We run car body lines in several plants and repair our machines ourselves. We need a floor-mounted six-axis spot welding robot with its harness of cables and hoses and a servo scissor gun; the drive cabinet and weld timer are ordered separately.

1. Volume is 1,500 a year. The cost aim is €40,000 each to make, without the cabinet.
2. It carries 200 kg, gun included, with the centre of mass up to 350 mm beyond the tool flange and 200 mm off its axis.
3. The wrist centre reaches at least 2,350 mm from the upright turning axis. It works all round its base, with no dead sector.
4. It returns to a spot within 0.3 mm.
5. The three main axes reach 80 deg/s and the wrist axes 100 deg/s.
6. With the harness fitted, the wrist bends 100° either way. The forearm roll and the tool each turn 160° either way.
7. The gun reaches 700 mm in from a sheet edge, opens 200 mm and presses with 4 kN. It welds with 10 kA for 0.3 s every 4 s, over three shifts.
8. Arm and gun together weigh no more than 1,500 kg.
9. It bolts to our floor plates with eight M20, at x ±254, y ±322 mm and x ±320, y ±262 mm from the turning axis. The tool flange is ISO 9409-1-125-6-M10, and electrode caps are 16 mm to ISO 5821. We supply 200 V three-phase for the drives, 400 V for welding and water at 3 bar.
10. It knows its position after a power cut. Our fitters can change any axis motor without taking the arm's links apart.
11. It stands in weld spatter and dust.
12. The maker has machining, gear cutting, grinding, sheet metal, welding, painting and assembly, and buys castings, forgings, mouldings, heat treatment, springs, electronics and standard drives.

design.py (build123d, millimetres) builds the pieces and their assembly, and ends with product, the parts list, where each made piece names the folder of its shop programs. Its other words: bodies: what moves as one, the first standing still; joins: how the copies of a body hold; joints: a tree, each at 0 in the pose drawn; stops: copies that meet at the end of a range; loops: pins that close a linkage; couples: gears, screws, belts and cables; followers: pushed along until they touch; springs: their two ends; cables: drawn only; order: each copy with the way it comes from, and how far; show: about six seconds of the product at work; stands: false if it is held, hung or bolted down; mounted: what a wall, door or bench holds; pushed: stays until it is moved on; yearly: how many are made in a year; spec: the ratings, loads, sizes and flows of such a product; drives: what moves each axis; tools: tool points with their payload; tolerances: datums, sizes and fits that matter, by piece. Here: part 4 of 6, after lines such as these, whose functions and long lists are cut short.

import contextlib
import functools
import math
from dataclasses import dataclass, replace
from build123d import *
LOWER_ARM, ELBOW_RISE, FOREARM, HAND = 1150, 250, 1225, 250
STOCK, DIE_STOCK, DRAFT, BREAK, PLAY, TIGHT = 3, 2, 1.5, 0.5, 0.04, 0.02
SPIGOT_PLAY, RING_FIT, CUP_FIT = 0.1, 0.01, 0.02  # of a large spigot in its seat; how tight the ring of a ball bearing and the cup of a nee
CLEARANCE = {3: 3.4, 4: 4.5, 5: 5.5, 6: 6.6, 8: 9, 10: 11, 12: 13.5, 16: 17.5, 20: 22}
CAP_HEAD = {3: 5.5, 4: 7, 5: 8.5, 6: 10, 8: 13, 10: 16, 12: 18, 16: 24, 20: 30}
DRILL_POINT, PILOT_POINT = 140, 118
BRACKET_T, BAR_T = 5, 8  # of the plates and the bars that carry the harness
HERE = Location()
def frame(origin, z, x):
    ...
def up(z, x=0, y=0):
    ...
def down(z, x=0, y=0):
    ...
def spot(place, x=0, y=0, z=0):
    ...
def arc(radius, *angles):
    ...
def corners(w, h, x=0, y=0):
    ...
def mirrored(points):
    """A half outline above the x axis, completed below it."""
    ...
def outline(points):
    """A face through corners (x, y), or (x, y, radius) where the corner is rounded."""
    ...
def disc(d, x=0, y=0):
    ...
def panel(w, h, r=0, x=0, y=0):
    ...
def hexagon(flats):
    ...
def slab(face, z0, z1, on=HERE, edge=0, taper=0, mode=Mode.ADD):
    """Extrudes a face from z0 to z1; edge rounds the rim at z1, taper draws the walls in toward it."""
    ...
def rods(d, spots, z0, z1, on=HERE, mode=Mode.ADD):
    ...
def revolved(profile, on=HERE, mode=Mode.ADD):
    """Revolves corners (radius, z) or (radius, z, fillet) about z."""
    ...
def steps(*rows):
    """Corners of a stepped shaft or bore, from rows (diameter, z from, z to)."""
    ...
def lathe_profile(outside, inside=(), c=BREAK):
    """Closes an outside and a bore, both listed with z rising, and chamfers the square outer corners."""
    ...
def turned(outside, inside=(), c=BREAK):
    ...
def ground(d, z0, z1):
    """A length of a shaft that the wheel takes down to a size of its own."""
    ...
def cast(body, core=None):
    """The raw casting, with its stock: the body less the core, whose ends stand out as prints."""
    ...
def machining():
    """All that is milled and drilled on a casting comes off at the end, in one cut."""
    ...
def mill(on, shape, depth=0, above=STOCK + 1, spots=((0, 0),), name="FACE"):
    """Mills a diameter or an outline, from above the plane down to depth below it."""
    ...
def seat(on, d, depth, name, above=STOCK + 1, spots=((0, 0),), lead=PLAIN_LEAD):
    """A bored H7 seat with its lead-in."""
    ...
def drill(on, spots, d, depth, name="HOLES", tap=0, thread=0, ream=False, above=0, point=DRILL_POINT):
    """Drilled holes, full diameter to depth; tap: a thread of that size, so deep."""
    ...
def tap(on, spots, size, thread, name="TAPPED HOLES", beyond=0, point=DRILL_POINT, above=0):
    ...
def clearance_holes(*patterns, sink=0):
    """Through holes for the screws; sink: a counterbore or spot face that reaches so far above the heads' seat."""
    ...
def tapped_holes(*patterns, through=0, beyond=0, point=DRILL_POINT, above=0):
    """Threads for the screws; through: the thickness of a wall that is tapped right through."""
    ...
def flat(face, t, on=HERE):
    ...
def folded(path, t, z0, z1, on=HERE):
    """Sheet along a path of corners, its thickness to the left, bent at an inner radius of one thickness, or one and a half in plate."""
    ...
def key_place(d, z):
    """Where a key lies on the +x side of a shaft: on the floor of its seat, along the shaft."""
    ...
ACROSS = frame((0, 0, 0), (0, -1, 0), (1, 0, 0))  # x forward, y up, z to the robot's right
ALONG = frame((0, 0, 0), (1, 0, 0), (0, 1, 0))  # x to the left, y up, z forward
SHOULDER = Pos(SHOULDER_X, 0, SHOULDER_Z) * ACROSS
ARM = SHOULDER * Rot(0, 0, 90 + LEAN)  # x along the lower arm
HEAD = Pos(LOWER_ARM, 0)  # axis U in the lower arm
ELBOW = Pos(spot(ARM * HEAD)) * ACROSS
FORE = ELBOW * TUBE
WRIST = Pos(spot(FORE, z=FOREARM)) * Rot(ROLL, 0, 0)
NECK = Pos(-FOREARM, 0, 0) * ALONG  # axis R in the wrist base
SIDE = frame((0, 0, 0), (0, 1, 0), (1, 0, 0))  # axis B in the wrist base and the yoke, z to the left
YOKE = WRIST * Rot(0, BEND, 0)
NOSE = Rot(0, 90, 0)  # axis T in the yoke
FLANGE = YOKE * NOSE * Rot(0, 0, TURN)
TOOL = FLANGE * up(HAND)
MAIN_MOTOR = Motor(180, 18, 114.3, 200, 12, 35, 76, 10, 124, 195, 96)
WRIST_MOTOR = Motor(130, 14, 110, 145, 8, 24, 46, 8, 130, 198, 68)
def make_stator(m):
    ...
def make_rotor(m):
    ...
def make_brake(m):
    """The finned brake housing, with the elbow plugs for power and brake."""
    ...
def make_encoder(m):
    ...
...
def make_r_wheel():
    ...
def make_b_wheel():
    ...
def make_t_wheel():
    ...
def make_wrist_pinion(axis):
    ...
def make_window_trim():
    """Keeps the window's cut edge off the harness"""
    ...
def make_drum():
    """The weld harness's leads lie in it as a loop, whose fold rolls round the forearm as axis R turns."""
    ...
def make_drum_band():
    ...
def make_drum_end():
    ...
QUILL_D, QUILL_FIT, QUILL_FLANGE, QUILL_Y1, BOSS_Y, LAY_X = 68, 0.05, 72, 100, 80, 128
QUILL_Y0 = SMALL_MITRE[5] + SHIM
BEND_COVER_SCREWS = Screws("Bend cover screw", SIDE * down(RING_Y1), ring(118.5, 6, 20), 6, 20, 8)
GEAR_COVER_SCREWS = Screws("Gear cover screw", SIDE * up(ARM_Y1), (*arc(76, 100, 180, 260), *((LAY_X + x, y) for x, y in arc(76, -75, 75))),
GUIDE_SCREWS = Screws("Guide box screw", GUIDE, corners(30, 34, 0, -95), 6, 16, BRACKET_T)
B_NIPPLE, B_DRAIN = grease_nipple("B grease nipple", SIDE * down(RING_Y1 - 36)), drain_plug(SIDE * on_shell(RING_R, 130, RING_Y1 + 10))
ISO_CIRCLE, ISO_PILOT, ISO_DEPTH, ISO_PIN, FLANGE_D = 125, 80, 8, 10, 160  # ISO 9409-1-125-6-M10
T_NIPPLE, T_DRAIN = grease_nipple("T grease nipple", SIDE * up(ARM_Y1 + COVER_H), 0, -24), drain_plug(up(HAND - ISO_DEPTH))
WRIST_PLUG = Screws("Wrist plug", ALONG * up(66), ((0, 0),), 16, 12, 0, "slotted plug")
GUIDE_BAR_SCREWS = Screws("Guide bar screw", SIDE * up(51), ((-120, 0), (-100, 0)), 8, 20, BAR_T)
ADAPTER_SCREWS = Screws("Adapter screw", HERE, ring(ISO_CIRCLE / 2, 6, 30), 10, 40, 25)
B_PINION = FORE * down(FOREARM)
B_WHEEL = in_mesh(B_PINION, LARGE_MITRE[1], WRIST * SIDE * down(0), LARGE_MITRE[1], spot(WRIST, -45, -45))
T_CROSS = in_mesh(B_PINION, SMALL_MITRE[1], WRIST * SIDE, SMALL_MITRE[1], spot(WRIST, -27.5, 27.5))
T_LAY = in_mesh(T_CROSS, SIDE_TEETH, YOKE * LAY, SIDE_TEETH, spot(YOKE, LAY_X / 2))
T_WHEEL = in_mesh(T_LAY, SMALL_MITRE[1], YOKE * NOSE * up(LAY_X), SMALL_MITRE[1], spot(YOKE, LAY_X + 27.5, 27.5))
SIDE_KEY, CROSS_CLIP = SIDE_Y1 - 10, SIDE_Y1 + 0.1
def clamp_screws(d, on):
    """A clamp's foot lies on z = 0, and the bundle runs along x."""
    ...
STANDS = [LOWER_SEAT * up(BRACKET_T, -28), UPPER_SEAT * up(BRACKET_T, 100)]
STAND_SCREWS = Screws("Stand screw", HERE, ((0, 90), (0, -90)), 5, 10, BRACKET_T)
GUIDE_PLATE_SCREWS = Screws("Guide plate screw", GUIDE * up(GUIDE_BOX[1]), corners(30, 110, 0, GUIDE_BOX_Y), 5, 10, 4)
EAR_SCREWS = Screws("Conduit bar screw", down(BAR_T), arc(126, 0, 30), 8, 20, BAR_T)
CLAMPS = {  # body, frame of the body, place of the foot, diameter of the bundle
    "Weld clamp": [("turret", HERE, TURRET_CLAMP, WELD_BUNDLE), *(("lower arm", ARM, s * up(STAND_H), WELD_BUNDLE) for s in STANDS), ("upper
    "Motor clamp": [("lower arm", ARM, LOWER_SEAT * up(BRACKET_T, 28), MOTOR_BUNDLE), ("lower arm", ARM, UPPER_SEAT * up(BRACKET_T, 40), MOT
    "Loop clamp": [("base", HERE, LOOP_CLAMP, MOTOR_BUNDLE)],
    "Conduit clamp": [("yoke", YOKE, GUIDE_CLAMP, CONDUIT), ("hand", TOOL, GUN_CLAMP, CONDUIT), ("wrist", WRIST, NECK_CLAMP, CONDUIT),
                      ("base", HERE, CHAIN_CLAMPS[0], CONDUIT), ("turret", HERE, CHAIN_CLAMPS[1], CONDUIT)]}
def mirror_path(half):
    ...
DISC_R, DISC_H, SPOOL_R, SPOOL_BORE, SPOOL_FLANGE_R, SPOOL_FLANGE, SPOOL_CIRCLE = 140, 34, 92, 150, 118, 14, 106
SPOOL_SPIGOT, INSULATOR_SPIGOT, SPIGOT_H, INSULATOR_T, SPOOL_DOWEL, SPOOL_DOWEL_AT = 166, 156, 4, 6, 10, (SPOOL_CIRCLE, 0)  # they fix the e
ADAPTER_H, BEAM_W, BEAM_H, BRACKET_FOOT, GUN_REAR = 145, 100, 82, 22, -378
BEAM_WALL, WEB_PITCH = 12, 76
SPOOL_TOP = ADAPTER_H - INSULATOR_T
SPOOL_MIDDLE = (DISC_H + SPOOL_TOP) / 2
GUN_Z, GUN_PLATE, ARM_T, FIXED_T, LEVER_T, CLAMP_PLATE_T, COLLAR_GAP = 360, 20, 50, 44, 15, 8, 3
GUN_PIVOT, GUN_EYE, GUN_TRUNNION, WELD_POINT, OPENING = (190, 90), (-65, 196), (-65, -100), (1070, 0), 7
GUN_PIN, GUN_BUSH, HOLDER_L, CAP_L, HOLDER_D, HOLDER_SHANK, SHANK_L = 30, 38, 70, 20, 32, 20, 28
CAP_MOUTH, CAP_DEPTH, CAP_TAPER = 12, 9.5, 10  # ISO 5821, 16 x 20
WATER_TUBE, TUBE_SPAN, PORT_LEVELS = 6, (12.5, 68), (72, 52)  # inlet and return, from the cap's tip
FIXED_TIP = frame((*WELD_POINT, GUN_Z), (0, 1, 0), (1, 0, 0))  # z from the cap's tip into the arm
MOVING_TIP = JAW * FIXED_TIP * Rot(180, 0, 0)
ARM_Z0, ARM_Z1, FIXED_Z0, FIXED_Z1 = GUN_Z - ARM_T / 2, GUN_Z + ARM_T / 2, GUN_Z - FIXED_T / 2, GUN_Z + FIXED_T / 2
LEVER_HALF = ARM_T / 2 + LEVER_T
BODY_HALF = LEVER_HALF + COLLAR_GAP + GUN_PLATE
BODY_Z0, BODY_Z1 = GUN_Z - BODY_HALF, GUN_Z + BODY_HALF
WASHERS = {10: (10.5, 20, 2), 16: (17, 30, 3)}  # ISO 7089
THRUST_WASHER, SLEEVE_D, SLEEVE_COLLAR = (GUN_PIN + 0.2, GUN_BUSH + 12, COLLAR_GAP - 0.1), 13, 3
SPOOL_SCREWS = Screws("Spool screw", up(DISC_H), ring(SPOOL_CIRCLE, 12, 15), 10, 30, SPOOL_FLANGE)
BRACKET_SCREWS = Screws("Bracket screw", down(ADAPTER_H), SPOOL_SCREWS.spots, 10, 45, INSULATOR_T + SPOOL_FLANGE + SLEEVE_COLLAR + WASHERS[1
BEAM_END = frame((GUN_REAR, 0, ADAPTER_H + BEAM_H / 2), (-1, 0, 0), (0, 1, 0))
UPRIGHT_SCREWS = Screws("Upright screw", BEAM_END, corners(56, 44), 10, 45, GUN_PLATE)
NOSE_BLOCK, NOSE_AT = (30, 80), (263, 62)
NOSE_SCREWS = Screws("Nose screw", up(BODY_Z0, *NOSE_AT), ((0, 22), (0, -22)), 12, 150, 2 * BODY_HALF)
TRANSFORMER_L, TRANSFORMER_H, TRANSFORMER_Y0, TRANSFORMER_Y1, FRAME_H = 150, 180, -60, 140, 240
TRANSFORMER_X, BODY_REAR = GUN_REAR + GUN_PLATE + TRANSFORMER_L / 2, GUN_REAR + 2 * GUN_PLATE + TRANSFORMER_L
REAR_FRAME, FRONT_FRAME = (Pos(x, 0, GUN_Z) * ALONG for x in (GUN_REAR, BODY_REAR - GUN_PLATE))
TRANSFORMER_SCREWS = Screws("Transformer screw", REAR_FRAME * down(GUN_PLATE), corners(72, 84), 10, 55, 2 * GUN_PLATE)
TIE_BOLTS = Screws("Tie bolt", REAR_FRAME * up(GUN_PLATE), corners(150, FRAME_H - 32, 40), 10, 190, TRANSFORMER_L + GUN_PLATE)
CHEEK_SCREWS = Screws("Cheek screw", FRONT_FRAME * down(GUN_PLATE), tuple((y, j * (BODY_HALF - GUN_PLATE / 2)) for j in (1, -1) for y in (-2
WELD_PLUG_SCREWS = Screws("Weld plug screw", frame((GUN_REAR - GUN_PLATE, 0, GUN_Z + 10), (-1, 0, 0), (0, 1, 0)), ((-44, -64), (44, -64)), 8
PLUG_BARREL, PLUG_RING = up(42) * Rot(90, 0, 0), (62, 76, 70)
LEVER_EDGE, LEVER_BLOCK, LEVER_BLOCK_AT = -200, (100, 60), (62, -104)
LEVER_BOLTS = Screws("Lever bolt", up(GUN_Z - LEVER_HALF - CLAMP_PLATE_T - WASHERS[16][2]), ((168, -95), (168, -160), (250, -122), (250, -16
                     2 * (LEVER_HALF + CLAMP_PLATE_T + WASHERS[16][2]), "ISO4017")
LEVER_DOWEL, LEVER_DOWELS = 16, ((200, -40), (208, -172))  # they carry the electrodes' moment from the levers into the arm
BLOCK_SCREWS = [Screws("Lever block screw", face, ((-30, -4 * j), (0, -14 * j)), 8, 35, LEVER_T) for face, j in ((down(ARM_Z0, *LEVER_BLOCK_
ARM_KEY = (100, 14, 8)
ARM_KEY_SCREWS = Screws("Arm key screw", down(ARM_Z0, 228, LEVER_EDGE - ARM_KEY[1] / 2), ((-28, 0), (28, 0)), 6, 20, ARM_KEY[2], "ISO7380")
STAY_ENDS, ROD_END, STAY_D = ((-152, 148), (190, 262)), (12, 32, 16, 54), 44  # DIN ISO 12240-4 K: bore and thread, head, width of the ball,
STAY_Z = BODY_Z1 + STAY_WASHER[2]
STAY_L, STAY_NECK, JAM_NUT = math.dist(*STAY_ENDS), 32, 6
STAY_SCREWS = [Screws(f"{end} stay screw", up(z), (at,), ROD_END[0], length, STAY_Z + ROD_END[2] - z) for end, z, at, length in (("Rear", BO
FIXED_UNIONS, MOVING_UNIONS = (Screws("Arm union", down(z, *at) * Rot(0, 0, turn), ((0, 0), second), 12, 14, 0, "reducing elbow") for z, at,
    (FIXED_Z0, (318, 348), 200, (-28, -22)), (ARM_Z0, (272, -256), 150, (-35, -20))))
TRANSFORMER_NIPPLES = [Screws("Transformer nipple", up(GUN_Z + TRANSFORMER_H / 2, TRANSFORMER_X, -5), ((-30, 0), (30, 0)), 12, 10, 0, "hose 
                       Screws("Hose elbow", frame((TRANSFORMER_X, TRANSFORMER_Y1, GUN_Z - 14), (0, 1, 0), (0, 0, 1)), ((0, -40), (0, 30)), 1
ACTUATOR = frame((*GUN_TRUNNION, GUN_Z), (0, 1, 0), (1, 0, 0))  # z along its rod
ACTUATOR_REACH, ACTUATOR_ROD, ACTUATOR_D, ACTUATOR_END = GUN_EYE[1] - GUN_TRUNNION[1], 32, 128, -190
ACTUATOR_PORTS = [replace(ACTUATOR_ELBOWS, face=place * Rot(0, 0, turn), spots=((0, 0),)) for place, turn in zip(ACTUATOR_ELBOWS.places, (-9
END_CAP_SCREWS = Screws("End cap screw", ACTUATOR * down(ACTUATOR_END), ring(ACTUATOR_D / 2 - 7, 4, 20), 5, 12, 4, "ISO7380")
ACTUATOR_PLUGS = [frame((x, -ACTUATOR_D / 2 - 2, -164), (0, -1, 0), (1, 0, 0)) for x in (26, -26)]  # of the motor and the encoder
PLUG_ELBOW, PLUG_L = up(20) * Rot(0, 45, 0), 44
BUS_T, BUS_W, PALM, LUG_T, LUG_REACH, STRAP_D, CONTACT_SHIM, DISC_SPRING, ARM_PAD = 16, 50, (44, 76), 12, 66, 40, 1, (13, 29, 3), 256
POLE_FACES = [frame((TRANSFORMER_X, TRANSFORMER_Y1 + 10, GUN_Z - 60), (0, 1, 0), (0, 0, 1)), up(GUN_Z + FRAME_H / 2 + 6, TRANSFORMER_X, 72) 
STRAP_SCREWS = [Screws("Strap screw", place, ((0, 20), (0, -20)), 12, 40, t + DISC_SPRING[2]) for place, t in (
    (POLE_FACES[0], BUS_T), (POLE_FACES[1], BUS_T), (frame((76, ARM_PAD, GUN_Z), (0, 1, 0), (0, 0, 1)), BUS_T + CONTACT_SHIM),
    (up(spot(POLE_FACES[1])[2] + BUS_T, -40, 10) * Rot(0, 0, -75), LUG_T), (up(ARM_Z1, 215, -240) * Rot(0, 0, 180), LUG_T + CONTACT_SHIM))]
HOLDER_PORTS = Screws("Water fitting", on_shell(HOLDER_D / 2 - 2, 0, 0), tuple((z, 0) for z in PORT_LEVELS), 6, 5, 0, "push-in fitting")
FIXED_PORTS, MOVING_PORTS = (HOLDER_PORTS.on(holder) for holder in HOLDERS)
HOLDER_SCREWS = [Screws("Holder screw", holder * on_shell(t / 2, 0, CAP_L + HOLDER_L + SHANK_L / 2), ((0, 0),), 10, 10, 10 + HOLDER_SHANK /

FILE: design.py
def adapter_disc_body():
    with BuildPart() as p:
        pilot, floor, top = ISO_PILOT / 2 + DIE_STOCK, ADAPTER_SCREWS.grip + DIE_STOCK, DISC_H + DIE_STOCK
        revolved([(26, -6 - DIE_STOCK), (pilot, -6 - DIE_STOCK), (pilot + 0.5, -DIE_STOCK, 2), (86, -DIE_STOCK), (87, BAR_T - DIE_STOCK, 3), (DISC_R - 4, BAR_T - DIE_STOCK), (DISC_R - 0.5, BAR_T + 4, 3), (DISC_R, top),
                  (SPOOL_SPIGOT / 2 - DIE_STOCK, top), (SPOOL_SPIGOT / 2 - 3, floor, 3), (25, floor)])
    return p.part


def make_adapter_disc():
    with BuildPart() as p:
        cast(adapter_disc_body())
        mill(down(-6), ISO_PILOT + 8, name="PILOT END")
        mill(down(0), disc(180) - disc(ISO_PILOT - SPIGOT_PLAY), above=7, name="FLANGE FACE AND PILOT")
        mill(down(BAR_T), disc(2 * DISC_R + 4) - disc(FLANGE_D + 8), above=9, name="RIM")
        mill(up(DISC_H), 2 * DISC_R + 4, name="SPOOL FACE")
        seat(up(DISC_H), SPOOL_SPIGOT, DISC_H - ADAPTER_SCREWS.grip, "SPOOL SEAT", 0)
        clearance_holes(ADAPTER_SCREWS)
        tapped_holes(SPOOL_SCREWS, EAR_SCREWS)
        drill(down(0), arc(ISO_CIRCLE / 2, 0), ISO_PIN, 12, "DOWEL HOLE", ream=True)
        drill(up(DISC_H), [SPOOL_DOWEL_AT], SPOOL_DOWEL, 12, "DOWEL HOLE", ream=True)
    return p.part


def adapter_body():
    with BuildPart() as p:
        low, high, spigot = DISC_H - STOCK, SPOOL_TOP + STOCK, SPOOL_SPIGOT / 2 + STOCK
        revolved([(0, low - SPIGOT_H), (spigot, low - SPIGOT_H), (spigot + 0.5, low, 2), (SPOOL_FLANGE_R - 1, low), (SPOOL_FLANGE_R + 0.5, SPOOL_MIDDLE), (SPOOL_FLANGE_R - 1, high), (0, high)])
    return p.part


def adapter_core():
    """The bore's core, and the ring that forms the waist."""
    with BuildPart() as p:
        half, bore = SPOOL_TOP - SPOOL_MIDDLE, SPOOL_BORE / 2
        waist = half - SPOOL_FLANGE - STOCK
        revolved(mirrored([(0, half + 40), (bore - 3, half + 40), (bore + 0.5, 0)]), up(SPOOL_MIDDLE))
        revolved(mirrored([(SPOOL_R - 2, waist, 3), (SPOOL_FLANGE_R + 38, waist), (SPOOL_FLANGE_R + 40, 0)]), up(SPOOL_MIDDLE))
    return p.part


def make_adapter():
    """A spool with a ring of screws in each flange."""
    with BuildPart() as p:
        cast(adapter_body(), adapter_core())
        flange = disc(2 * SPOOL_FLANGE_R + 2)
        mill(down(DISC_H - SPIGOT_H), SPOOL_SPIGOT + 10, above=6, name="SPIGOT END")
        mill(down(DISC_H), flange - disc(SPOOL_SPIGOT - SPIGOT_PLAY), above=5, name="FLANGE AND SPIGOT")
        mill(up(SPOOL_TOP), 2 * SPOOL_FLANGE_R + 2, above=5, name="INSULATOR FACE")
        seat(up(SPOOL_TOP), INSULATOR_SPIGOT, SPIGOT_H + 1, "INSULATOR SEAT", 0)
        for face, d in ((down(DISC_H), CLEARANCE[SPOOL_SCREWS.size]), (up(SPOOL_TOP), SLEEVE_D + 0.5)):
            mill(face * down(-SPOOL_FLANGE), flange - disc(2 * SPOOL_R + 2), above=5, name="BACK FACE")
            drill(face, SPOOL_SCREWS.spots, d, SPOOL_FLANGE + STOCK + 1, "SCREW HOLES")
            drill(face, [SPOOL_DOWEL_AT], SPOOL_DOWEL, SPOOL_FLANGE + STOCK + 1, "DOWEL HOLE", ream=True)
    return p.part


def make_insulator():
    """With a sleeve round each screw, it keeps the weld current out of the wrist's bearings"""
    with BuildPart() as p:
        spigot, z0, z1 = INSULATOR_SPIGOT - SPIGOT_PLAY, SPOOL_TOP - SPIGOT_H, ADAPTER_H + SPIGOT_H
        turned(steps((spigot, z0, SPOOL_TOP), (2 * SPOOL_FLANGE_R, SPOOL_TOP, ADAPTER_H), (spigot, ADAPTER_H, z1)), steps((INSULATOR_SPIGOT - 26, z0, z1)))
        drill(up(ADAPTER_H), [SPOOL_DOWEL_AT], SPOOL_DOWEL, INSULATOR_T + 1, "DOWEL HOLE", ream=True)
        drill(up(ADAPTER_H), BRACKET_SCREWS.spots, CLEARANCE[BRACKET_SCREWS.size], INSULATOR_T + 1, "SCREW HOLES")
    return p.part


def make_screw_sleeve():
    with BuildPart() as p:
        revolved(lathe_profile(steps((SLEEVE_D, 0.5 - SPOOL_FLANGE, 0), (WASHERS[10][1] + 2, 0, SLEEVE_COLLAR)), steps((WASHERS[10][0], 0.5 - SPOOL_FLANGE, SLEEVE_COLLAR)), 0.3))
    return p.part


def gun_bracket_body():
    """A deep channel whose side ribs taper toward the nose, and rise again to the leg there. Diagonal webs between them take the twist"""
    with BuildPart() as p:
        half, rear, web, top, leg = BEAM_W / 2, GUN_REAR - STOCK - 1, ADAPTER_H + 2, ADAPTER_H + BEAM_H, BODY_Z0 + STOCK
        (x, y), inside = NOSE_AT, BEAM_W / 2 - BEAM_WALL
        slab(outline([(rear, -half, 6), (126, -half, 80), (x - 30, y - half, 40), (x + 22, y - half, 10), (x + 22, y + half, 10), (x - 44, y + half, 40), (112, half, 80), (rear, half, 6)]), web, leg, taper=DRAFT)
        slab(outline([(rear - 5, top), (-240, top, 300), (140, top - 30, 60), (x - 22, leg - 20, 20), (x - 20, leg + 5), (rear - 5, leg + 5)]), -200, 200, ACROSS, mode=Mode.SUBTRACT)
        knots = [GUN_REAR + 40 + WEB_PITCH * k for k in range(7)]
        for k, (first, tip, last) in enumerate(zip(knots, knots[1:], knots[2:])):
            side = inside * (-1) ** k
            slab(outline([(first + 8, -side, 8), (last - 8, -side, 8), (tip, side * 0.8, 8)]), top + 1, web + BEAM_WALL, taper=DRAFT, mode=Mode.SUBTRACT)
        slab(outline([(knots[0] - 4, 6 - inside, 8), (knots[1] - 8, inside, 8), (knots[0] - 4, inside, 8)]), top + 1, web + BEAM_WALL, taper=DRAFT, mode=Mode.SUBTRACT)
        slab(outline([(knots[-2] + 8, inside - 2, 8), (knots[-1] + 4, 6 - inside, 10), (x - 32, y - inside + 4, 10), (x - 32, y + inside - 2, 10), (116, inside - 2, 90)]), leg + 1, web + BEAM_WALL, taper=DRAFT, mode=Mode.SUBTRACT)
        revolved([(0, -STOCK), (SPOOL_FLANGE_R - 0.5, -STOCK), (SPOOL_FLANGE_R, 2), (SPOOL_FLANGE_R - 1, BRACKET_FOOT), (0, BRACKET_FOOT)], up(ADAPTER_H) * Rot(0, 0, 90))
    return p.part


def make_gun_bracket():
    with BuildPart() as p, machining():
        cast(gun_bracket_body())
        foot = down(ADAPTER_H)
        mill(foot, 2 * SPOOL_FLANGE_R + 6, name="FOOT")
        seat(foot, INSULATOR_SPIGOT, SPIGOT_H + 1, "INSULATOR SEAT", 0)
        drill(foot, [SPOOL_DOWEL_AT], SPOOL_DOWEL, 14, "DOWEL HOLE", ream=True)
        tapped_holes(BRACKET_SCREWS, through=BRACKET_FOOT)
        mill(NOSE_SCREWS.face, panel(64, 120, 12), name="LEG")
        mill(up(ADAPTER_H + BEAM_H), panel(26, BEAM_W + 30, 12, GUN_REAR - 13), BEAM_H, 1, name="REAR END")
        tapped_holes(UPRIGHT_SCREWS, NOSE_SCREWS)
    return p.part


def make_gun_upright():
    with BuildPart() as p:
        half, low, high = BEAM_W / 2 + 6, BEAM_H / 2 + 5, spot(BEAM_END)[2] - GUN_Z - 95
        flat(outline(mirror_path([(half - 12, low), (half, low - 12), (half, high + 12), (half - 12, high)])), GUN_PLATE, BEAM_END)
        clearance_holes(UPRIGHT_SCREWS, replace(TRANSFORMER_SCREWS, face=TRANSFORMER_SCREWS.face * up(GUN_PLATE), grip=GUN_PLATE))
        tapped_holes(WELD_PLUG_SCREWS, through=GUN_PLATE)
    return p.part


def frame_plate(on):
    """Four tie bolts clamp the transformer between two of these."""
    flat(panel(TRANSFORMER_Y1 - TRANSFORMER_Y0 - 10, FRAME_H, 6, (TRANSFORMER_Y0 + TRANSFORMER_Y1) / 2), GUN_PLATE, on)


def make_rear_frame():
    with BuildPart() as p:
        frame_plate(REAR_FRAME)
        clearance_holes(replace(TRANSFORMER_SCREWS, grip=GUN_PLATE))
        tapped_holes(TIE_BOLTS, through=GUN_PLATE)
    return p.part


def make_front_frame():
    with BuildPart() as p:
        frame_plate(FRONT_FRAME)
        drill(FRONT_FRAME * up(GUN_PLATE), TIE_BOLTS.spots, CLEARANCE[TIE_BOLTS.size], GUN_PLATE + 1, "TIE BOLT HOLES")
        clearance_holes(CHEEK_SCREWS, sink=GUN_PLATE - CHEEK_SCREWS.grip)
    return p.part


def make_gun_cheek(far):
    """Two of them make the gun's body, from the transformer's frame to the pivot; the far one anchors the stay."""
    with BuildPart() as p:
        z, (x, y), (sx, sy) = BODY_Z1 - GUN_PLATE if far else BODY_Z0, NOSE_AT, STAY_ENDS[0]
        nose, top = x + NOSE_BLOCK[0] / 2, up(z + GUN_PLATE)
        lug = [(sx + 72, 122, 40), (sx + 26, sy + 24, 18), (sx - 26, sy + 24, 18)] * far
        flat(outline([(BODY_REAR, -50), (-150, -50, 40), (130, 30, 100), (nose, y - NOSE_BLOCK[1] / 2, 6), (nose, y + 48, 10), (215, 138, 45), *lug, (BODY_REAR, 130)]), GUN_PLATE, up(z))
        rods(40, [(-110, 60)], z, z + GUN_PLATE, mode=Mode.SUBTRACT)
        seat(top, GUN_PIN, GUN_PLATE + 1, "PIN SEAT", 0, (GUN_PIVOT,))
        drill(top * Pos(NOSE_AT), NOSE_SCREWS.spots, CLEARANCE[NOSE_SCREWS.size], GUN_PLATE + 1, "NOSE SCREW HOLES")
        tapped_holes(replace(CHEEK_SCREWS, spots=CHEEK_SCREWS.spots[3 * far:3 * far + 3]))
        tapped_holes(*STAY_SCREWS[:far], through=GUN_PLATE)
    return p.part


def make_nose_block():
    with BuildPart() as p:
        half = BODY_HALF - GUN_PLATE
        slab(panel(*NOSE_BLOCK, 0, *NOSE_AT), GUN_Z - half, GUN_Z + half)
        drill(up(GUN_Z + half, *NOSE_AT), NOSE_SCREWS.spots, CLEARANCE[NOSE_SCREWS.size], 2 * half + 1, "NOSE SCREW HOLES")
    return p.part


def make_stay():
    with BuildPart() as p:
        end = round(STAY_L) - STAY_NECK
        turned([*steps((24, STAY_NECK, 90)), *steps((STAY_D, 96, end - 30)), *steps((24, end - 24, end))], c=1)
        for face in (down(STAY_NECK), up(end)):
            tap(face, [(0, 0)], ROD_END[0], 30, "ROD END THREAD")
    return p.part


def make_rod_end():
    """The ball's bore lies along x, and the shank along z."""
    bore, head, width, length = ROD_END
    with BuildPart() as p:
        rods(bore, [(0, 0)], head / 2 - 3, length)
        rods(head, [(0, 0)], -bore / 2 - 0.5, bore / 2 + 0.5, ALONG)
        rods(bore + 6, [(0, 0)], -width / 2, width / 2, ALONG)
        rods(bore + PLAY, [(0, 0)], -width / 2, width / 2, ALONG, Mode.SUBTRACT)
    return p.part


def make_jam_nut():
    with BuildPart() as p:
        slab(hexagon(CAP_HEAD[ROD_END[0]]) - disc(ROD_END[0]), 0, JAM_NUT)
    return p.part


def make_stay_post():
    with BuildPart() as p:
        turned([*steps((36, FIXED_Z1, FIXED_Z1 + 20)), (11, STAY_Z)], steps((CLEARANCE[ROD_END[0]], FIXED_Z1, STAY_Z)))
    return p.part


def tip_corners(tip, *points):
    return [(*spot(tip, x, 0, HOLDER_L + CAP_L + z)[:2], *r) for x, z, *r in points]


def electrode_seat(tip, set_screw, unions):
    """The holder's dry seat, and the holes for the water's unions."""
    drill(tip * down(HOLDER_L + CAP_L), [(0, 0)], HOLDER_SHANK, SHANK_L + 2, "HOLDER SEAT", ream=True, above=1)
    tapped_holes(set_screw, through=set_screw.length - set_screw.grip + 2)
    tapped_holes(unions, beyond=ARM_T - unions.thread + 1)


def make_fixed_arm():
    with BuildPart() as p:
        tip = tip_corners(FIXED_TIP, (26, 42, 12), (26, 0), (-26, 0))
        flat(outline([(-103, 160, 20), (-103, 232, 20), (10, ARM_PAD, 60), (146, ARM_PAD, 30), (322, 378, 20), (470, 348, 200), (820, 244, 200), *tip, (995, 116, 40), (790, 172, 200), (430, 240, 90), (310, 190, 60),
                      (235, 150, 20), (235, 45, 44), (140, 45, 44), (100, 160, 30)]), FIXED_T, up(FIXED_Z0))
        seat(up(FIXED_Z1), GUN_PIN, FIXED_T + 1, "PIN SEAT", 0, (GUN_PIVOT,))
        seat(up(FIXED_Z1), GUN_BUSH, FIXED_T + 1, "BUSH SEAT", 0, (GUN_EYE,))
        tapped_holes(STRAP_SCREWS[2], STAY_SCREWS[1])
        electrode_seat(FIXED_TIP, HOLDER_SCREWS[0], FIXED_UNIONS)
    return p.part


def make_moving_arm():
    with BuildPart() as p:
        tip = tip_corners(MOVING_TIP, (-26, 0), (26, 0), (26, 46, 12))
        flat(outline([(128, -10, 12), (230, -10, 12), (248, -88, 20), (296, -116, 12), (330, -152, 40), (930, -172, 200), *tip, (500, -270, 300), (176, -281, 4), (176, -204, 12), (128, -168, 12)]), ARM_T, up(ARM_Z0))
        drill(up(ARM_Z1), LEVER_BOLTS.spots, CLEARANCE[16], ARM_T + 1, "LEVER BOLT HOLES")
        drill(up(ARM_Z1), LEVER_DOWELS, LEVER_DOWEL, ARM_T + 1, "DOWEL HOLES", ream=True)
        tapped_holes(STRAP_SCREWS[4], ARM_KEY_SCREWS)
        electrode_seat(MOVING_TIP, HOLDER_SCREWS[1], MOVING_UNIONS)
    return p.part


ARM_ROOT = [(250, -85, 20), (286, -110, 10), (276, LEVER_EDGE, 10), (148, LEVER_EDGE, 10)]  # the corners that levers and clamp plates share


def make_lever():
    with BuildPart() as p:
        flat(outline([(145, 135, 44), (235, 135, 44), (235, 0, 60), *ARM_ROOT, (112, -136, 20), (-101, -136, 30), (-101, -64, 30), (60, -50, 50), (145, 20, 60)]), LEVER_T)
        drill(up(LEVER_T), LEVER_BOLTS.spots, CLEARANCE[16], LEVER_T + 1, "LEVER BOLT HOLES")
        drill(up(LEVER_T), LEVER_DOWELS, LEVER_DOWEL, LEVER_T + 1, "DOWEL HOLES", ream=True)
        clearance_holes(BLOCK_SCREWS[1].within(up(ARM_Z1)))
        seat(up(LEVER_T), GUN_BUSH, LEVER_T + 1, "BUSH SEATS", 0, (GUN_PIVOT, GUN_TRUNNION))
    return p.part


def make_lever_block():
    """Closes the two levers into a box between the arm and the actuator."""
    with BuildPart() as p:
        slab(panel(*LEVER_BLOCK, 0, *LEVER_BLOCK_AT), ARM_Z0, ARM_Z1)
        tapped_holes(*BLOCK_SCREWS, beyond=4)
    return p.part


def make_clamp_plate():
    with BuildPart() as p:
        flat(outline([(232, -4, 12), *ARM_ROOT, (110, -132, 20), (48, -78, 10), (60, -62, 10)]), CLAMP_PLATE_T)
        rods(CLEARANCE[16], LEVER_BOLTS.spots, 0, CLAMP_PLATE_T, mode=Mode.SUBTRACT)
    return p.part


def make_arm_key():
    """The arm is laid with it against the lever's edge, which lines up the dowels."""
    with BuildPart() as p:
        slab(panel(*ARM_KEY[:2]), 0, ARM_KEY[2], ARM_KEY_SCREWS.face)
        clearance_holes(ARM_KEY_SCREWS)
    return p.part


GUN_NECK, GUN_CLIP = 12, 0.3


def make_gun_pin(half):
    """It slides in as far as its neck, which sits tight in the first cheek; a circlip keeps it."""
    with BuildPart() as p:
        end = half + GUN_CLIP + 5
        turned(steps((GUN_PIN + 10, -half - 5, -half), (GUN_PIN + PLAY, -half, end)), c=1)
        ground(GUN_PIN - PLAY, GUN_NECK - half, end)
        circlip_grooves(GUN_PIN, half + GUN_CLIP)
    return p.part


# pairs of bushes: in the fixed arm at the eye, and in the levers at the pivot and the actuator's trunnions
GUN_BUSHES = [up(FIXED_Z1, *GUN_EYE), down(FIXED_Z0, *GUN_EYE), *(place(z, *at) for place, z in ((up, ARM_Z0), (down, ARM_Z1)) for at in (GUN_PIVOT, GUN_TRUNNION))]


def make_gun_bush():
    """Bore and collar insulate the moving arm from the fixed one and from the actuator, so that the weld current has no way but through the work."""
    with BuildPart() as p:
        collar = COLLAR_GAP - 0.2
        turned(steps((GUN_BUSH + 0.08, -LEVER_T, 0), (GUN_BUSH + 12, 0, collar)), steps((GUN_PIN + 0.12, -LEVER_T, collar)))
    return p.part


def contact_holes(s, rise=0):
    drill(s.face * up(rise + BUS_T), s.spots, CLEARANCE[s.size], BUS_T + 1, "CONTACT HOLES")


def make_bus_bar():
    """800 mm2 of copper from the transformer, along the gun's side, to the fixed arm's back."""
    with BuildPart() as p:
        (x0, y0, z0), (x1, y1, z1) = spot(STRAP_SCREWS[0].face), spot(STRAP_SCREWS[2].face, z=CONTACT_SHIM)
        half, low = PALM[1] / 2 + 2, z0 - 64
        folded([(x0 - half, y0), (-180, y0), (x1 - 90, y1), (x1 + half, y1)], BUS_T, low, z1 + PALM[0] / 2)
        slab(outline([(x0 - 50, z0 + 24), (x0 + half, z0 + 24, 6), (x0 + half + 20, low + BUS_W, 10), (x1 - half, low + BUS_W, 10), (x1 - half, z1 + 50), (x0 - 50, z1 + 50)]), -400, 0, ACROSS, mode=Mode.SUBTRACT)
        contact_holes(STRAP_SCREWS[0])
        contact_holes(STRAP_SCREWS[2], CONTACT_SHIM)
    return p.part


def make_shunt_bar():
    """From the other pole, over the transformer's frame, to the flexible strap."""
    with BuildPart() as p:
        (x, y, z), end, half = spot(STRAP_SCREWS[1].face), STRAP_SCREWS[3].face, BUS_W / 2
        palm = [(*spot(end, i * half, PALM[1] / 2 + 2)[:2], 6) for i in (1, -1)]
        flat(outline([(x - 40, y + half, 6), (x - 40, y - half, 6), (x + 60, y - half, 40), (*spot(end, half, -70)[:2], 60), *palm, (*spot(end, -half, -48)[:2], 12), (x + 75, y + half, 60)]), BUS_T, up(z))
        contact_holes(STRAP_SCREWS[1])
        tapped_holes(STRAP_SCREWS[3], through=BUS_T)
    return p.part


def make_contact_shim():
    with BuildPart() as p:
        slab(panel(*PALM, 3), 0, CONTACT_SHIM)
        rods(CLEARANCE[12], STRAP_SCREWS[0].spots, 0, CONTACT_SHIM, mode=Mode.SUBTRACT)
    return p.part


def make_strap_lug():
    with BuildPart() as p:
        slab(panel(*PALM, 3), 0, LUG_T)
        slab(panel(14, STRAP_D, 0, PALM[0] / 2 + 2), 0, LUG_T + 8)
        rods(STRAP_D + 4, [(0, STRAP_D / 2 + 3)], PALM[0] / 2, LUG_REACH, ALONG)
        rods(CLEARANCE[12], STRAP_SCREWS[0].spots, 0, LUG_T, mode=Mode.SUBTRACT)
    return p.part


def cap_taper(z, more=0):
    return (CAP_MOUTH + more + (z - CAP_L) / CAP_TAPER) / 2, z


def make_holder():
    """Its nose has the 1:10 taper of a 16 mm cap to ISO 5821. Water enters behind the tube, runs through it to the cap, and comes back round it."""
    with BuildPart() as p:
        nose, foot, (inlet, outlet) = CAP_L - CAP_DEPTH + 1, CAP_L + HOLDER_L, PORT_LEVELS
        turned([cap_taper(nose, 2 * TIGHT), cap_taper(CAP_L + 2, 2 * TIGHT), *steps((16, CAP_L + 2, CAP_L + 10), (HOLDER_D, CAP_L + 22, foot), (HOLDER_SHANK - TIGHT, foot, foot + SHANK_L))])
        drill(down(nose), [(0, 0)], 8.5, outlet + 4 - nose, "RETURN BORE", point=PILOT_POINT)
        drill(down(outlet + 4), [(0, 0)], WATER_TUBE, inlet - outlet, "TUBE SEAT", ream=True)
        mill(HOLDER_PORTS.face, 16, 0, 3, HOLDER_PORTS.spots, "PORT FACES")
        tapped_holes(HOLDER_PORTS, beyond=6)
    return p.part


def make_water_tube():
    with BuildPart() as p:
        rods(WATER_TUBE, [(0, 0)], *TUBE_SPAN)
        rods(WATER_TUBE + 0.1, [(0, 0)], TUBE_SPAN[1] - 6, TUBE_SPAN[1])
        rods(WATER_TUBE - 1, [(0, 0)], *TUBE_SPAN, mode=Mode.SUBTRACT)
    return p.part


def make_cap():
    with BuildPart() as p:
        revolved([(0, 0), (3, 0), (8, 5, 6), (8, CAP_L), cap_taper(CAP_L), cap_taper(CAP_L - CAP_DEPTH), (0, CAP_L - CAP_DEPTH - 1.5)])
    return p.part

def make_transformer():
    """The potted core with its two copper poles."""
    with BuildPart() as p:
        slab(panel(TRANSFORMER_L, TRANSFORMER_H, 24, TRANSFORMER_X, -GUN_Z), TRANSFORMER_Y0, TRANSFORMER_Y1, SIDE, edge=20)
        for face in POLE_FACES:
            slab(panel(PALM[0] + 4, PALM[1] + 4, 3), -44, 0, face)
        for s in (TRANSFORMER_SCREWS, *STRAP_SCREWS[:2], *TRANSFORMER_NIPPLES):
            rods(s.size, s.spots, -s.thread, 0, s.face, Mode.SUBTRACT)
    return p.part


def make_terminal_box():
    """The transformer's primary end, with its lid and the lid's four screws."""
    with BuildPart() as p:
        end = ACROSS * up(-TRANSFORMER_Y0, TRANSFORMER_X + 8, GUN_Z - 10)
        slab(panel(116, 156, 8), 0, 56, end)
        slab(panel(120, 160, 10), 56, 62, end, edge=2)
        rods(8, corners(100, 140), 62, 65, end)
    return p.part


def make_weld_plug():
    with BuildPart() as p:
        slab(panel(108, 36, 5, 0, -64), 0, WELD_PLUG_SCREWS.grip)
        slab(panel(36, 30, 3, 0, -64), 0, 20)
        revolved(lathe_profile(steps((52, -110, -92), (68, -92, -50), (PLUG_RING[0], -50, 44), (68, 44, 84), (52, 84, 115)), c=2), PLUG_BARREL)
        for z in (-104, 88):
            slab(hexagon(55), z, z + 16, PLUG_BARREL)
        rods(CLEARANCE[8], WELD_PLUG_SCREWS.spots, 0, 10, mode=Mode.SUBTRACT)
    return p.part


def make_actuator():
    """The motor's can, the square jacket, the neck with the trunnions, the screw's tube and the pad for the plugs."""
    with BuildPart() as p:
        sideways = Rot(90, 0, 0)
        revolved(lathe_profile(steps((ACTUATOR_D, ACTUATOR_END, -126), (ACTUATOR_D - 6, -126, -120)), c=1))
        slab(panel(ACTUATOR_D + 4, ACTUATOR_D + 4, 14), -44, -120, edge=3)
        slab(panel(76, FIXED_T, 6), -44, 52)
        slab(panel(76, 76, 14), 52, 170, edge=3)
        rods(GUN_PIN - PLAY, [(0, 0)], -LEVER_HALF, LEVER_HALF, sideways)
        slab(panel(88, 36, 6, -26), -26, 0, ACTUATOR_PLUGS[0])
        rods(ACTUATOR_ROD + 0.1, [(0, 0)], 40, 170, mode=Mode.SUBTRACT)
        for s in (*ACTUATOR_PORTS, END_CAP_SCREWS):
            rods(s.size, s.spots, -s.thread, 0, s.within(ACTUATOR).face, Mode.SUBTRACT)
    return p.part


def make_actuator_plug():
    with BuildPart() as p:
        slab(panel(34, 34, 6), 0, 32, edge=5)
        revolved(lathe_profile(steps((28, 0, PLUG_L - 12), (22, PLUG_L - 12, PLUG_L)), c=1), PLUG_ELBOW)
    return p.part


def make_end_cap():
    with BuildPart() as p:
        slab(disc(ACTUATOR_D), 0, END_CAP_SCREWS.grip, edge=1.5)
        rods(CLEARANCE[END_CAP_SCREWS.size], END_CAP_SCREWS.spots, 0, END_CAP_SCREWS.grip, mode=Mode.SUBTRACT)
    return p.part


def make_actuator_rod():
    with BuildPart() as p:
        rods(ACTUATOR_ROD, [(0, 0)], 82, ACTUATOR_REACH - 70)
        half = LEVER_HALF
        slab(outline([(-26, ACTUATOR_REACH - 72, 4), (26, ACTUATOR_REACH - 72, 4), (26, ACTUATOR_REACH + 26, 24), (-26, ACTUATOR_REACH + 26, 24)]), -half, half, Rot(90, 0, 0))
        slab(panel(60, ARM_T), ACTUATOR_REACH - 52, ACTUATOR_REACH + 30, mode=Mode.SUBTRACT)
        rods(GUN_PIN, [(0, ACTUATOR_REACH)], -half, half, Rot(90, 0, 0), Mode.SUBTRACT)
    return p.part


# ---------------------------------------------------------------- where the bought units and the screws go
MAIN_MOTORS = {"S": (S_MOTOR, S_ROTOR), "L": (L_MOTOR, L_ROTOR), "U": (ELBOW * U_MOTOR, ELBOW * U_ROTOR)}
SMALL_MOTORS = {axis: (ELBOW * WRIST_MOTORS[axis] * Rot(0, 0, turn), ELBOW * WRIST_ROTORS[axis]) for axis, (_, turn, _) in WRIST_DRIVES.items()}
REDUCERS = {  # the frames of case and carrier, their bodies, and the unit's mass in kg
    "S": (S_REDUCER, HERE, HERE, "base", "turret", 80), "L": (L_REDUCER, SHOULDER, ARM, "turret", "lower arm", 66),
    "U": (U_REDUCER, ELBOW, ARM * HEAD, "upper arm", "lower arm", 44), "R": (R_REDUCER, FORE, WRIST * NECK, "upper arm", "wrist", 19),
    "B": (B_REDUCER, YOKE * SIDE, WRIST * SIDE, "yoke", "wrist", 13), "T": (T_REDUCER, YOKE * NOSE, FLANGE, "yoke", "hand", 6)}
B_INPUT, T_INPUT = B_WHEEL * down(0), T_WHEEL * up(-LAY_X)
QUILLS = (T_CROSS, T_LAY)
EYE = CAN * up(EYE_AT) * frame((0, 0, 0), (-1, 0, 0), (0, -1, 0))  # its shoulder faces the pin's, and the two shut the bearing in
FITTINGS = {  # each with its nut: thread, thickness of the wall, body, and its place on the wall's outer face
    "Supply gland": [(SUPPLY_GLAND, SHEET, "base", SUPPLY_INLET)],
    "Junction gland": [(JUNCTION_GLAND, JUNCTION_SCREWS.grip, "upper arm", ELBOW * JUNCTION * up(JUNCTION_SCREWS.grip, *p) * Rot(0, 0, -90)) for p in JUNCTION_GLANDS],
    "Gun socket": [(SOCKET_D, COUPLING_T, "base", COUPLINGS * Pos(p)) for p in GUN_SOCKETS],
    "Bulkhead union": [*((UNION, COUPLING_T, "base", COUPLINGS * Pos(p)) for p in BASE_UNIONS),
                       *((UNION, JUNCTION_SCREWS.grip, "upper arm", ELBOW * JUNCTION * up(JUNCTION_SCREWS.grip, *p) * Rot(0, 0, 90)) for p in JUNCTION_UNIONS)]}
SMALL_MITRES = (B_PINION, T_CROSS, T_LAY, T_WHEEL)
SLEEVES = [TOOL * place * up(-WASHERS[10][2] - SLEEVE_COLLAR) for place in BRACKET_SCREWS.places]
BEARINGS = {  # size, and for each its place, the shaft and the housing with their bodies
    "Tube bearing": (S_BEARING, [(up(S_GEAR_Z1 - S_BEARING[2]), "Cable tube-1", "turret", "Centre gear-1", "S gear")]),
    "Pinion bearing": (PINION_BEARING, [(up(PINION_BEARING_Z, 0, S_OFFSET), "S pinion-1", "S rotor", "Turret-1", "turret")]),
    "Eye bearing": (EYE_BEARING, [(EYE * up(-EYE_BEARING[2] / 2), "Eye pin-1", "lower arm", "Rod eye-1", "rod")]),
    "R bearing": (BIG_BEARING, [(FORE * up(z), "R shaft-1", "R shaft", "Forearm-1", "upper arm") for z in R_BEARINGS]),
    "Neck bearing": (NECK_BEARING, [(FORE * up(FOREARM + NECK_SEAT), "B shaft-1", "B shaft", "Wrist base-1", "wrist")]),
    "Yoke bearing": (YOKE_BEARING, [(WRIST * SIDE * up(QUILL_Y1 - YOKE_BEARING[2]), "Quill-1", "wrist", "Yoke-1", "yoke")]),
    "T bearing": (SMALL_BEARING, [(FORE * up(T_BEARING_Z), "T shaft-1", "T shaft", "Elbow casing-1", "upper arm"),
                                  *((quill * up(z), f"Cross shaft-{k}", shaft, f"Quill-{k}", body) for k, quill, shaft, body in ((1, T_CROSS, "T cross", "wrist"), (2, T_LAY, "T lay", "yoke"))
                                    for z in (QUILL_Y0, QUILL_Y1 - SMALL_BEARING[2]))])}
KEYS = [("R shaft", FORE * key_place(50, z)) for z in R_KEYS]
KEYS += [(f"{axis} shaft", FORE * key_place(d, z)) for axis, d, front in (("B", 35, LONG_KEY), ("T", 20, SMALL_KEY)) for z in (WRIST_DRIVES[axis][2] + WHEEL_W / 2, FOREARM - front)]
KEYS += [(body, quill * key_place(20, z)) for body, quill in zip(("T cross", "T lay"), QUILLS) for z in (SMALL_KEY, SIDE_KEY)]
KEYS += [("B input", B_INPUT * key_place(35, -LARGE_KEY)), ("T input", T_INPUT * key_place(20, LAY_X + SMALL_KEY))]
WELD_NUTS = {"Box wall-1": BOX_LID_SCREWS[0], "Box wall-2": BOX_LID_SCREWS[1], "Duct-1": SHELF_SCREWS,  # the sheets that carry them
             "Left guard-1": REAR_GUARD_SCREWS[0], "Right guard-1": REAR_GUARD_SCREWS[1]}


def on(place, *patterns):
    return [s.on(place) for s in patterns]


FASTENERS = {
    "base": [*GUARD_SCREWS[0], *GUARD_SCREWS[1], *REAR_GUARD_SCREWS, PLATE_SCREWS, BOX_SCREWS, *BOX_LID_SCREWS, COUPLING_SCREWS, DUCT_SCREWS, DUCT_SIDE_SCREWS, SHELF_SCREWS, SHELF_SIDE_SCREWS,
             TERMINAL_SCREWS, DOG_SCREW, SOCKET_SCREWS, BOARD_SCREWS, CELL_SCREWS, EARTH_SCREW, BOND_SCREW, S_DRAIN],
    "turret": [TUBE_SCREWS, S_MOTOR_SCREWS.on(S_MOTOR), L_MOTOR_SCREWS.on(L_MOTOR), *(TRUNNION_SCREWS.on(side) for side in TRUNNIONS), PLUGS, BOSS_PLUG, TURRET_BAR_SCREWS, S_NIPPLE, L_DRAIN],
    "R shaft": on(FORE * up(WRIST_DRIVES["R"][2]), R_WHEEL_SCREW),
    "S gear": [CENTRE_GEAR_SCREWS], "S rotor": on(S_ROTOR, S_PINION_SCREW), "L rotor": on(L_ROTOR, INPUT_SCREW), "U rotor": on(ELBOW * U_ROTOR, INPUT_SCREW),
    "lower arm": on(ARM, PIN_SCREWS, *STOP_PADS, *WEB_NIPPLES, LOWER_PLATE_SCREWS, UPPER_PLATE_SCREWS, *(STAND_SCREWS.on(stand) for stand in STANDS)),
    "can": on(CAN, LID_SCREWS, VENT_SCREWS),
    "upper arm": [*on(ELBOW, U_MOTOR_SCREWS.on(U_MOTOR), *(WRIST_MOTOR_SCREWS.on(place) for place in WRIST_MOTORS.values()), JUNCTION_SCREWS, ELBOW_BAR_SCREWS),
                  *on(ELBOW, CASE_PLUG, CASE_NIPPLE, *CASE_DRAINS, TELL_TALES),
                  *on(FORE, FORE_SCREWS, RETAINER_SCREWS, *DRUM_SCREWS, *DRUM_END_SCREWS, *HOOD_SCREWS, R_NIPPLE, R_DRAIN)],
    **{f"{axis} rotor": on(rotor, PINION_SCREWS[axis]) for axis, (_, rotor) in SMALL_MOTORS.items()},
    "wrist": on(WRIST, WRIST_PLUG, GUIDE_BAR_SCREWS),
    "yoke": on(YOKE, BEND_COVER_SCREWS, GEAR_COVER_SCREWS, GUIDE_SCREWS, GUIDE_PLATE_SCREWS, B_NIPPLE, T_NIPPLE, B_DRAIN),
    "hand": [T_DRAIN.on(FLANGE), *on(TOOL, ADAPTER_SCREWS, EAR_SCREWS, SPOOL_SCREWS, BRACKET_SCREWS, UPRIGHT_SCREWS, NOSE_SCREWS, TRANSFORMER_SCREWS, TIE_BOLTS, CHEEK_SCREWS, *STAY_SCREWS,
                                     WELD_PLUG_SCREWS, *STRAP_SCREWS[:4], *TRANSFORMER_NIPPLES, FIXED_UNIONS, HOLDER_SCREWS[0], FIXED_PORTS)],
    "jaw": on(TOOL, LEVER_BOLTS, *BLOCK_SCREWS, ARM_KEY_SCREWS, STRAP_SCREWS[4], MOVING_UNIONS, HOLDER_SCREWS[1], MOVING_PORTS),
    "actuator": on(TOOL, *ACTUATOR_PORTS, END_CAP_SCREWS)}
for reducer, case, carrier, case_body, carrier_body, _ in REDUCERS.values():
    FASTENERS[case_body] += on(case, reducer.case_screws)
    FASTENERS[carrier_body] += on(carrier, *reducer.carrier_screws)
for body, place, foot, d in sum(CLAMPS.values(), []):
    FASTENERS[body].append(clamp_screws(d, place * foot))


def patterns(name):
    """Each pattern of screws of that name, with its body and the names of its copies."""
    found, count = [], 0
    for body, s in ((body, s) for body, on_it in FASTENERS.items() for s in on_it if s.name == name):
        found.append((s, body, [f"{name}-{count + k + 1}" for k in range(len(s.spots))]))
        count += len(s.spots)
    return found


def screws(name):
    return [place * make_screw(s.head, s.size, s.length) for s, _, _ in patterns(name) for place in s.places]


def races(name, outer):
    size, uses = BEARINGS[name]
    return copies(make_race(size, outer), *(place for place, *_ in uses))


def copies(piece, *places):
    return [place * piece for place in places]


def clamps(name, make):
    return copies(make(CLAMPS[name][0][3]), *(place * foot for _, place, foot, _ in CLAMPS[name]))


def o_ring(axis):
    reducer, case, *_ = REDUCERS[axis]
    return case * up(o_ring_seat(reducer)[1]) * make_o_ring(reducer)


def fittings(name, piece):
    return copies(piece, *(place for *_, place in FITTINGS[name]))


def fitting_nuts(name):
    return [place * up(-wall) * make_panel_nut(size) for size, wall, _, place in FITTINGS[name]]


def shim(gear):
    *_, bore, _, back = gear
    return up(back) * make_sleeve(bore + 0.1, SHIMS[bore], SHIM)


def needle(size):
    return make_sleeve(size[0] + 0.06, *size[1:])


if __name__ == "__main__":
    main_stators, main_rotors = zip(*MAIN_MOTORS.values())
    small_stators, small_rotors = zip(*SMALL_MOTORS.values())
    pivot, eye = (TOOL * up(GUN_Z, *p) for p in (GUN_PIVOT, GUN_EYE))
    assembly = Compound(children=[
        HERE * make_base(),  # Base-1
        HERE * make_guard(0),  # Left guard-1
        HERE * make_guard(1),  # Right guard-1
        HERE * make_rear_guard(),  # Rear guard-1

        HERE * make_coupling_plate(),  # Coupling plate-1
        *fittings("Gun socket", make_round_socket()),  # Gun socket
        *fitting_nuts("Gun socket"),  # Gun socket nut
        *fittings("Bulkhead union", make_union()),  # Bulkhead union
        *fitting_nuts("Bulkhead union"),  # Bulkhead union nut
        CORE_WAY * make_grommet(CORE_WAY_D, tuple((CORE, *p) for p in CORE_SPOTS)),  # Base grommet-1
        HERE * make_duct(),  # Duct-1
        HERE * make_shelf(),  # Shelf-1
        *copies(make_box_wall(), HERE, down(2 * BOX_MIDDLE)),  # Box wall
        HERE * make_box_lid(),  # Box lid-1
        HERE * make_box_tray(),  # Box tray-1
        *fittings("Supply gland", make_gland(SUPPLY_GLAND, 28)),  # Supply gland
        *fitting_nuts("Supply gland"),  # Supply gland nut
        TERMINALS * make_terminal_block(),  # Weld terminals-1
        HERE * make_connector_plate(),  # Connector plate-1
        *copies(make_base_socket(), *(SOCKET_SCREWS.face * Pos(p) for p in SOCKETS)),  # Base socket
        *copies(make_standoff(), *STANDOFF_STUDS.places),  # Board standoff
        BOARD * make_board(),  # Backup board-1
        CELL_WAY * make_grommet(CELL_WAY_D, ((5, 0, 0),)),  # Cell grommet-1
        CELL_WALL * make_cell_cover(),  # Cell cover-1
        DOG * make_dog(),  # Stop dog-1
        DOG_SEAT * make_dog_pin(),  # Dog pin-1
        DOG_SCREW.face * make_dog_cap(),  # Dog cap-1
        HERE * make_reducer_case(S_REDUCER),  # S reducer case-1
        HERE * make_reducer_carrier(S_REDUCER),  # S reducer carrier-1
        HERE * make_s_input(),  # S reducer input-1
        o_ring("S"),  # S O-ring-1
        HERE * make_cable_tube(),  # Cable tube-1
        HERE * make_tube_flange(),  # Tube flange-1
        up(TUBE_TOP) * make_grommet(CABLE_TUBE - 10, tuple(TUBE_CABLES.values())),  # Tube grommet-1
        HERE * make_centre_gear(),  # Centre gear-1
        up(DECK_UNDER) * make_seal(*TUBE_SEAL),  # Tube seal-1
        S_ROTOR * make_s_pinion(),  # S pinion-1
        HERE * make_turret(),  # Turret-1
        *copies(make_stator(MAIN_MOTOR), *main_stators),  # Main stator
        *copies(make_rotor(MAIN_MOTOR), *main_rotors),  # Main rotor
        *copies(make_brake(MAIN_MOTOR), *main_stators),  # Main brake
        *copies(make_encoder(MAIN_MOTOR), *main_stators),  # Main encoder
        *copies(make_seal(*INPUT_SEAL), SHOULDER * up(L_REDUCER.back - 10), ELBOW * up(U_REDUCER.back - 10)),  # Input seal
        SHOULDER * make_reducer_case(L_REDUCER),  # L reducer case-1
        ARM * make_reducer_carrier(L_REDUCER),  # L reducer carrier-1
        SHOULDER * make_main_input(L_REDUCER, L_MOTOR_Z),  # L reducer input-1
        o_ring("L"),  # L O-ring-1
        ARM * make_lower_arm(),  # Lower arm-1
        ARM * PIN_PLACE * make_eye_pin(),  # Eye pin-1
        *copies(make_trunnion(), *TRUNNIONS),  # Trunnion
        CAN * make_can(),  # Balancer can-1
        CAN * make_can_lid(),  # Balancer lid-1
        CAN * make_can_cover(),  # Balancer cover-1
        CAN * up(GUIDE_Z) * make_sleeve(*ROD_BUSH),  # Rod bush-1
        CAN * up(CAN_FRONT + LID_T - ROD_WIPER[2]) * make_seal(*ROD_WIPER),  # Rod wiper-1
        *copies(needle(TRUNNION_BEARING), *(CAN * side * up(-TRUNNION_BEARING[2]) for side in CAN_SIDES)),  # Trunnion bearing
        CAN * up(PISTON_Z) * make_piston(),  # Piston-1
        CAN * up(PISTON_Z) * make_rod(),  # Balancer rod-1
        EYE * make_rod_eye(),  # Rod eye-1
        CAN * up(SPRING_SEATS["Outer spring"][0]) * make_spring("Outer spring"),  # Outer spring-1
        CAN * up(SPRING_SEATS["Middle spring"][0]) * make_spring("Middle spring"),  # Middle spring-1
        CAN * up(SPRING_SEATS["Inner spring"][0]) * make_spring("Inner spring"),  # Inner spring-1
        ELBOW * make_reducer_case(U_REDUCER),  # U reducer case-1
        ARM * HEAD * make_reducer_carrier(U_REDUCER),  # U reducer carrier-1
        ELBOW * make_main_input(U_REDUCER, U_MOTOR_Z),  # U reducer input-1
        o_ring("U"),  # U O-ring-1
        ELBOW * make_casing(),  # Elbow casing-1
        ELBOW * HARNESS_WAY * make_grommet(HARNESS_D, tuple((TRUNK, *p) for p in TRUNK_SPOTS)),  # Casing grommet-1
        ELBOW * make_junction_plate(),  # Junction plate-1
        *fittings("Junction gland", make_elbow_gland(JUNCTION_GLAND, TRUNK)),  # Junction gland
        *fitting_nuts("Junction gland"),  # Junction gland nut
        FORE * make_bearing_cap(),  # Bearing cap-1
        *copies(make_stator(WRIST_MOTOR), *small_stators),  # Wrist stator
        *copies(make_rotor(WRIST_MOTOR), *small_rotors),  # Wrist rotor
        *copies(make_brake(WRIST_MOTOR), *small_stators),  # Wrist brake
        *copies(make_encoder(WRIST_MOTOR), *small_stators),  # Wrist encoder
        small_rotors[0] * make_wrist_pinion("R"),  # R pinion-1
        small_rotors[1] * make_wrist_pinion("B"),  # B pinion-1
        small_rotors[2] * make_wrist_pinion("T"),  # T pinion-1
        FORE * up(WRIST_DRIVES["R"][2]) * make_r_wheel(),  # R wheel-1
        FORE * up(WRIST_DRIVES["B"][2]) * make_b_wheel(),  # B wheel-1
        FORE * up(WRIST_DRIVES["T"][2]) * make_t_wheel(),  # T wheel-1
        FORE * make_forearm(),  # Forearm-1
        FORE * make_bearing_retainer(),  # Bearing retainer-1
        FORE * make_r_shaft(),  # R shaft-1
        FORE * make_b_shaft(),  # B shaft-1
        FORE * make_t_shaft(),  # T shaft-1
        FORE * up(FORE_REAR + BIG_BEARING[2] + 1) * make_seal(*FORE_SEAL),  # Forearm seal-1
        FORE * up(R_ENDS[0]) * needle(B_NEEDLE),  # B needle bearing-1
        FORE * up(B_ENDS[1] - T_NEEDLE[2]) * needle(T_NEEDLE),  # T needle bearing-1
        *copies(make_key(), *(place for _, place in KEYS)),  # Key
        *copies(make_circlip(35), *(FORE * up(z) for z in (*CLIP_LEVELS[35], NECK_CLIP))),  # Large circlip
        *copies(make_circlip(20), *(FORE * up(z) for z in CLIP_LEVELS[20]), *(quill * up(CROSS_CLIP) for quill in QUILLS), *(FORE * up(z) for z in T_BEARING_CLIPS)),  # Small circlip
        FORE * make_drum(),  # Drum-1
        FORE * make_window_trim(),  # Window trim-1
        FORE * make_drum_band(),  # Drum band-1
        FORE * make_drum_end(),  # Drum end-1
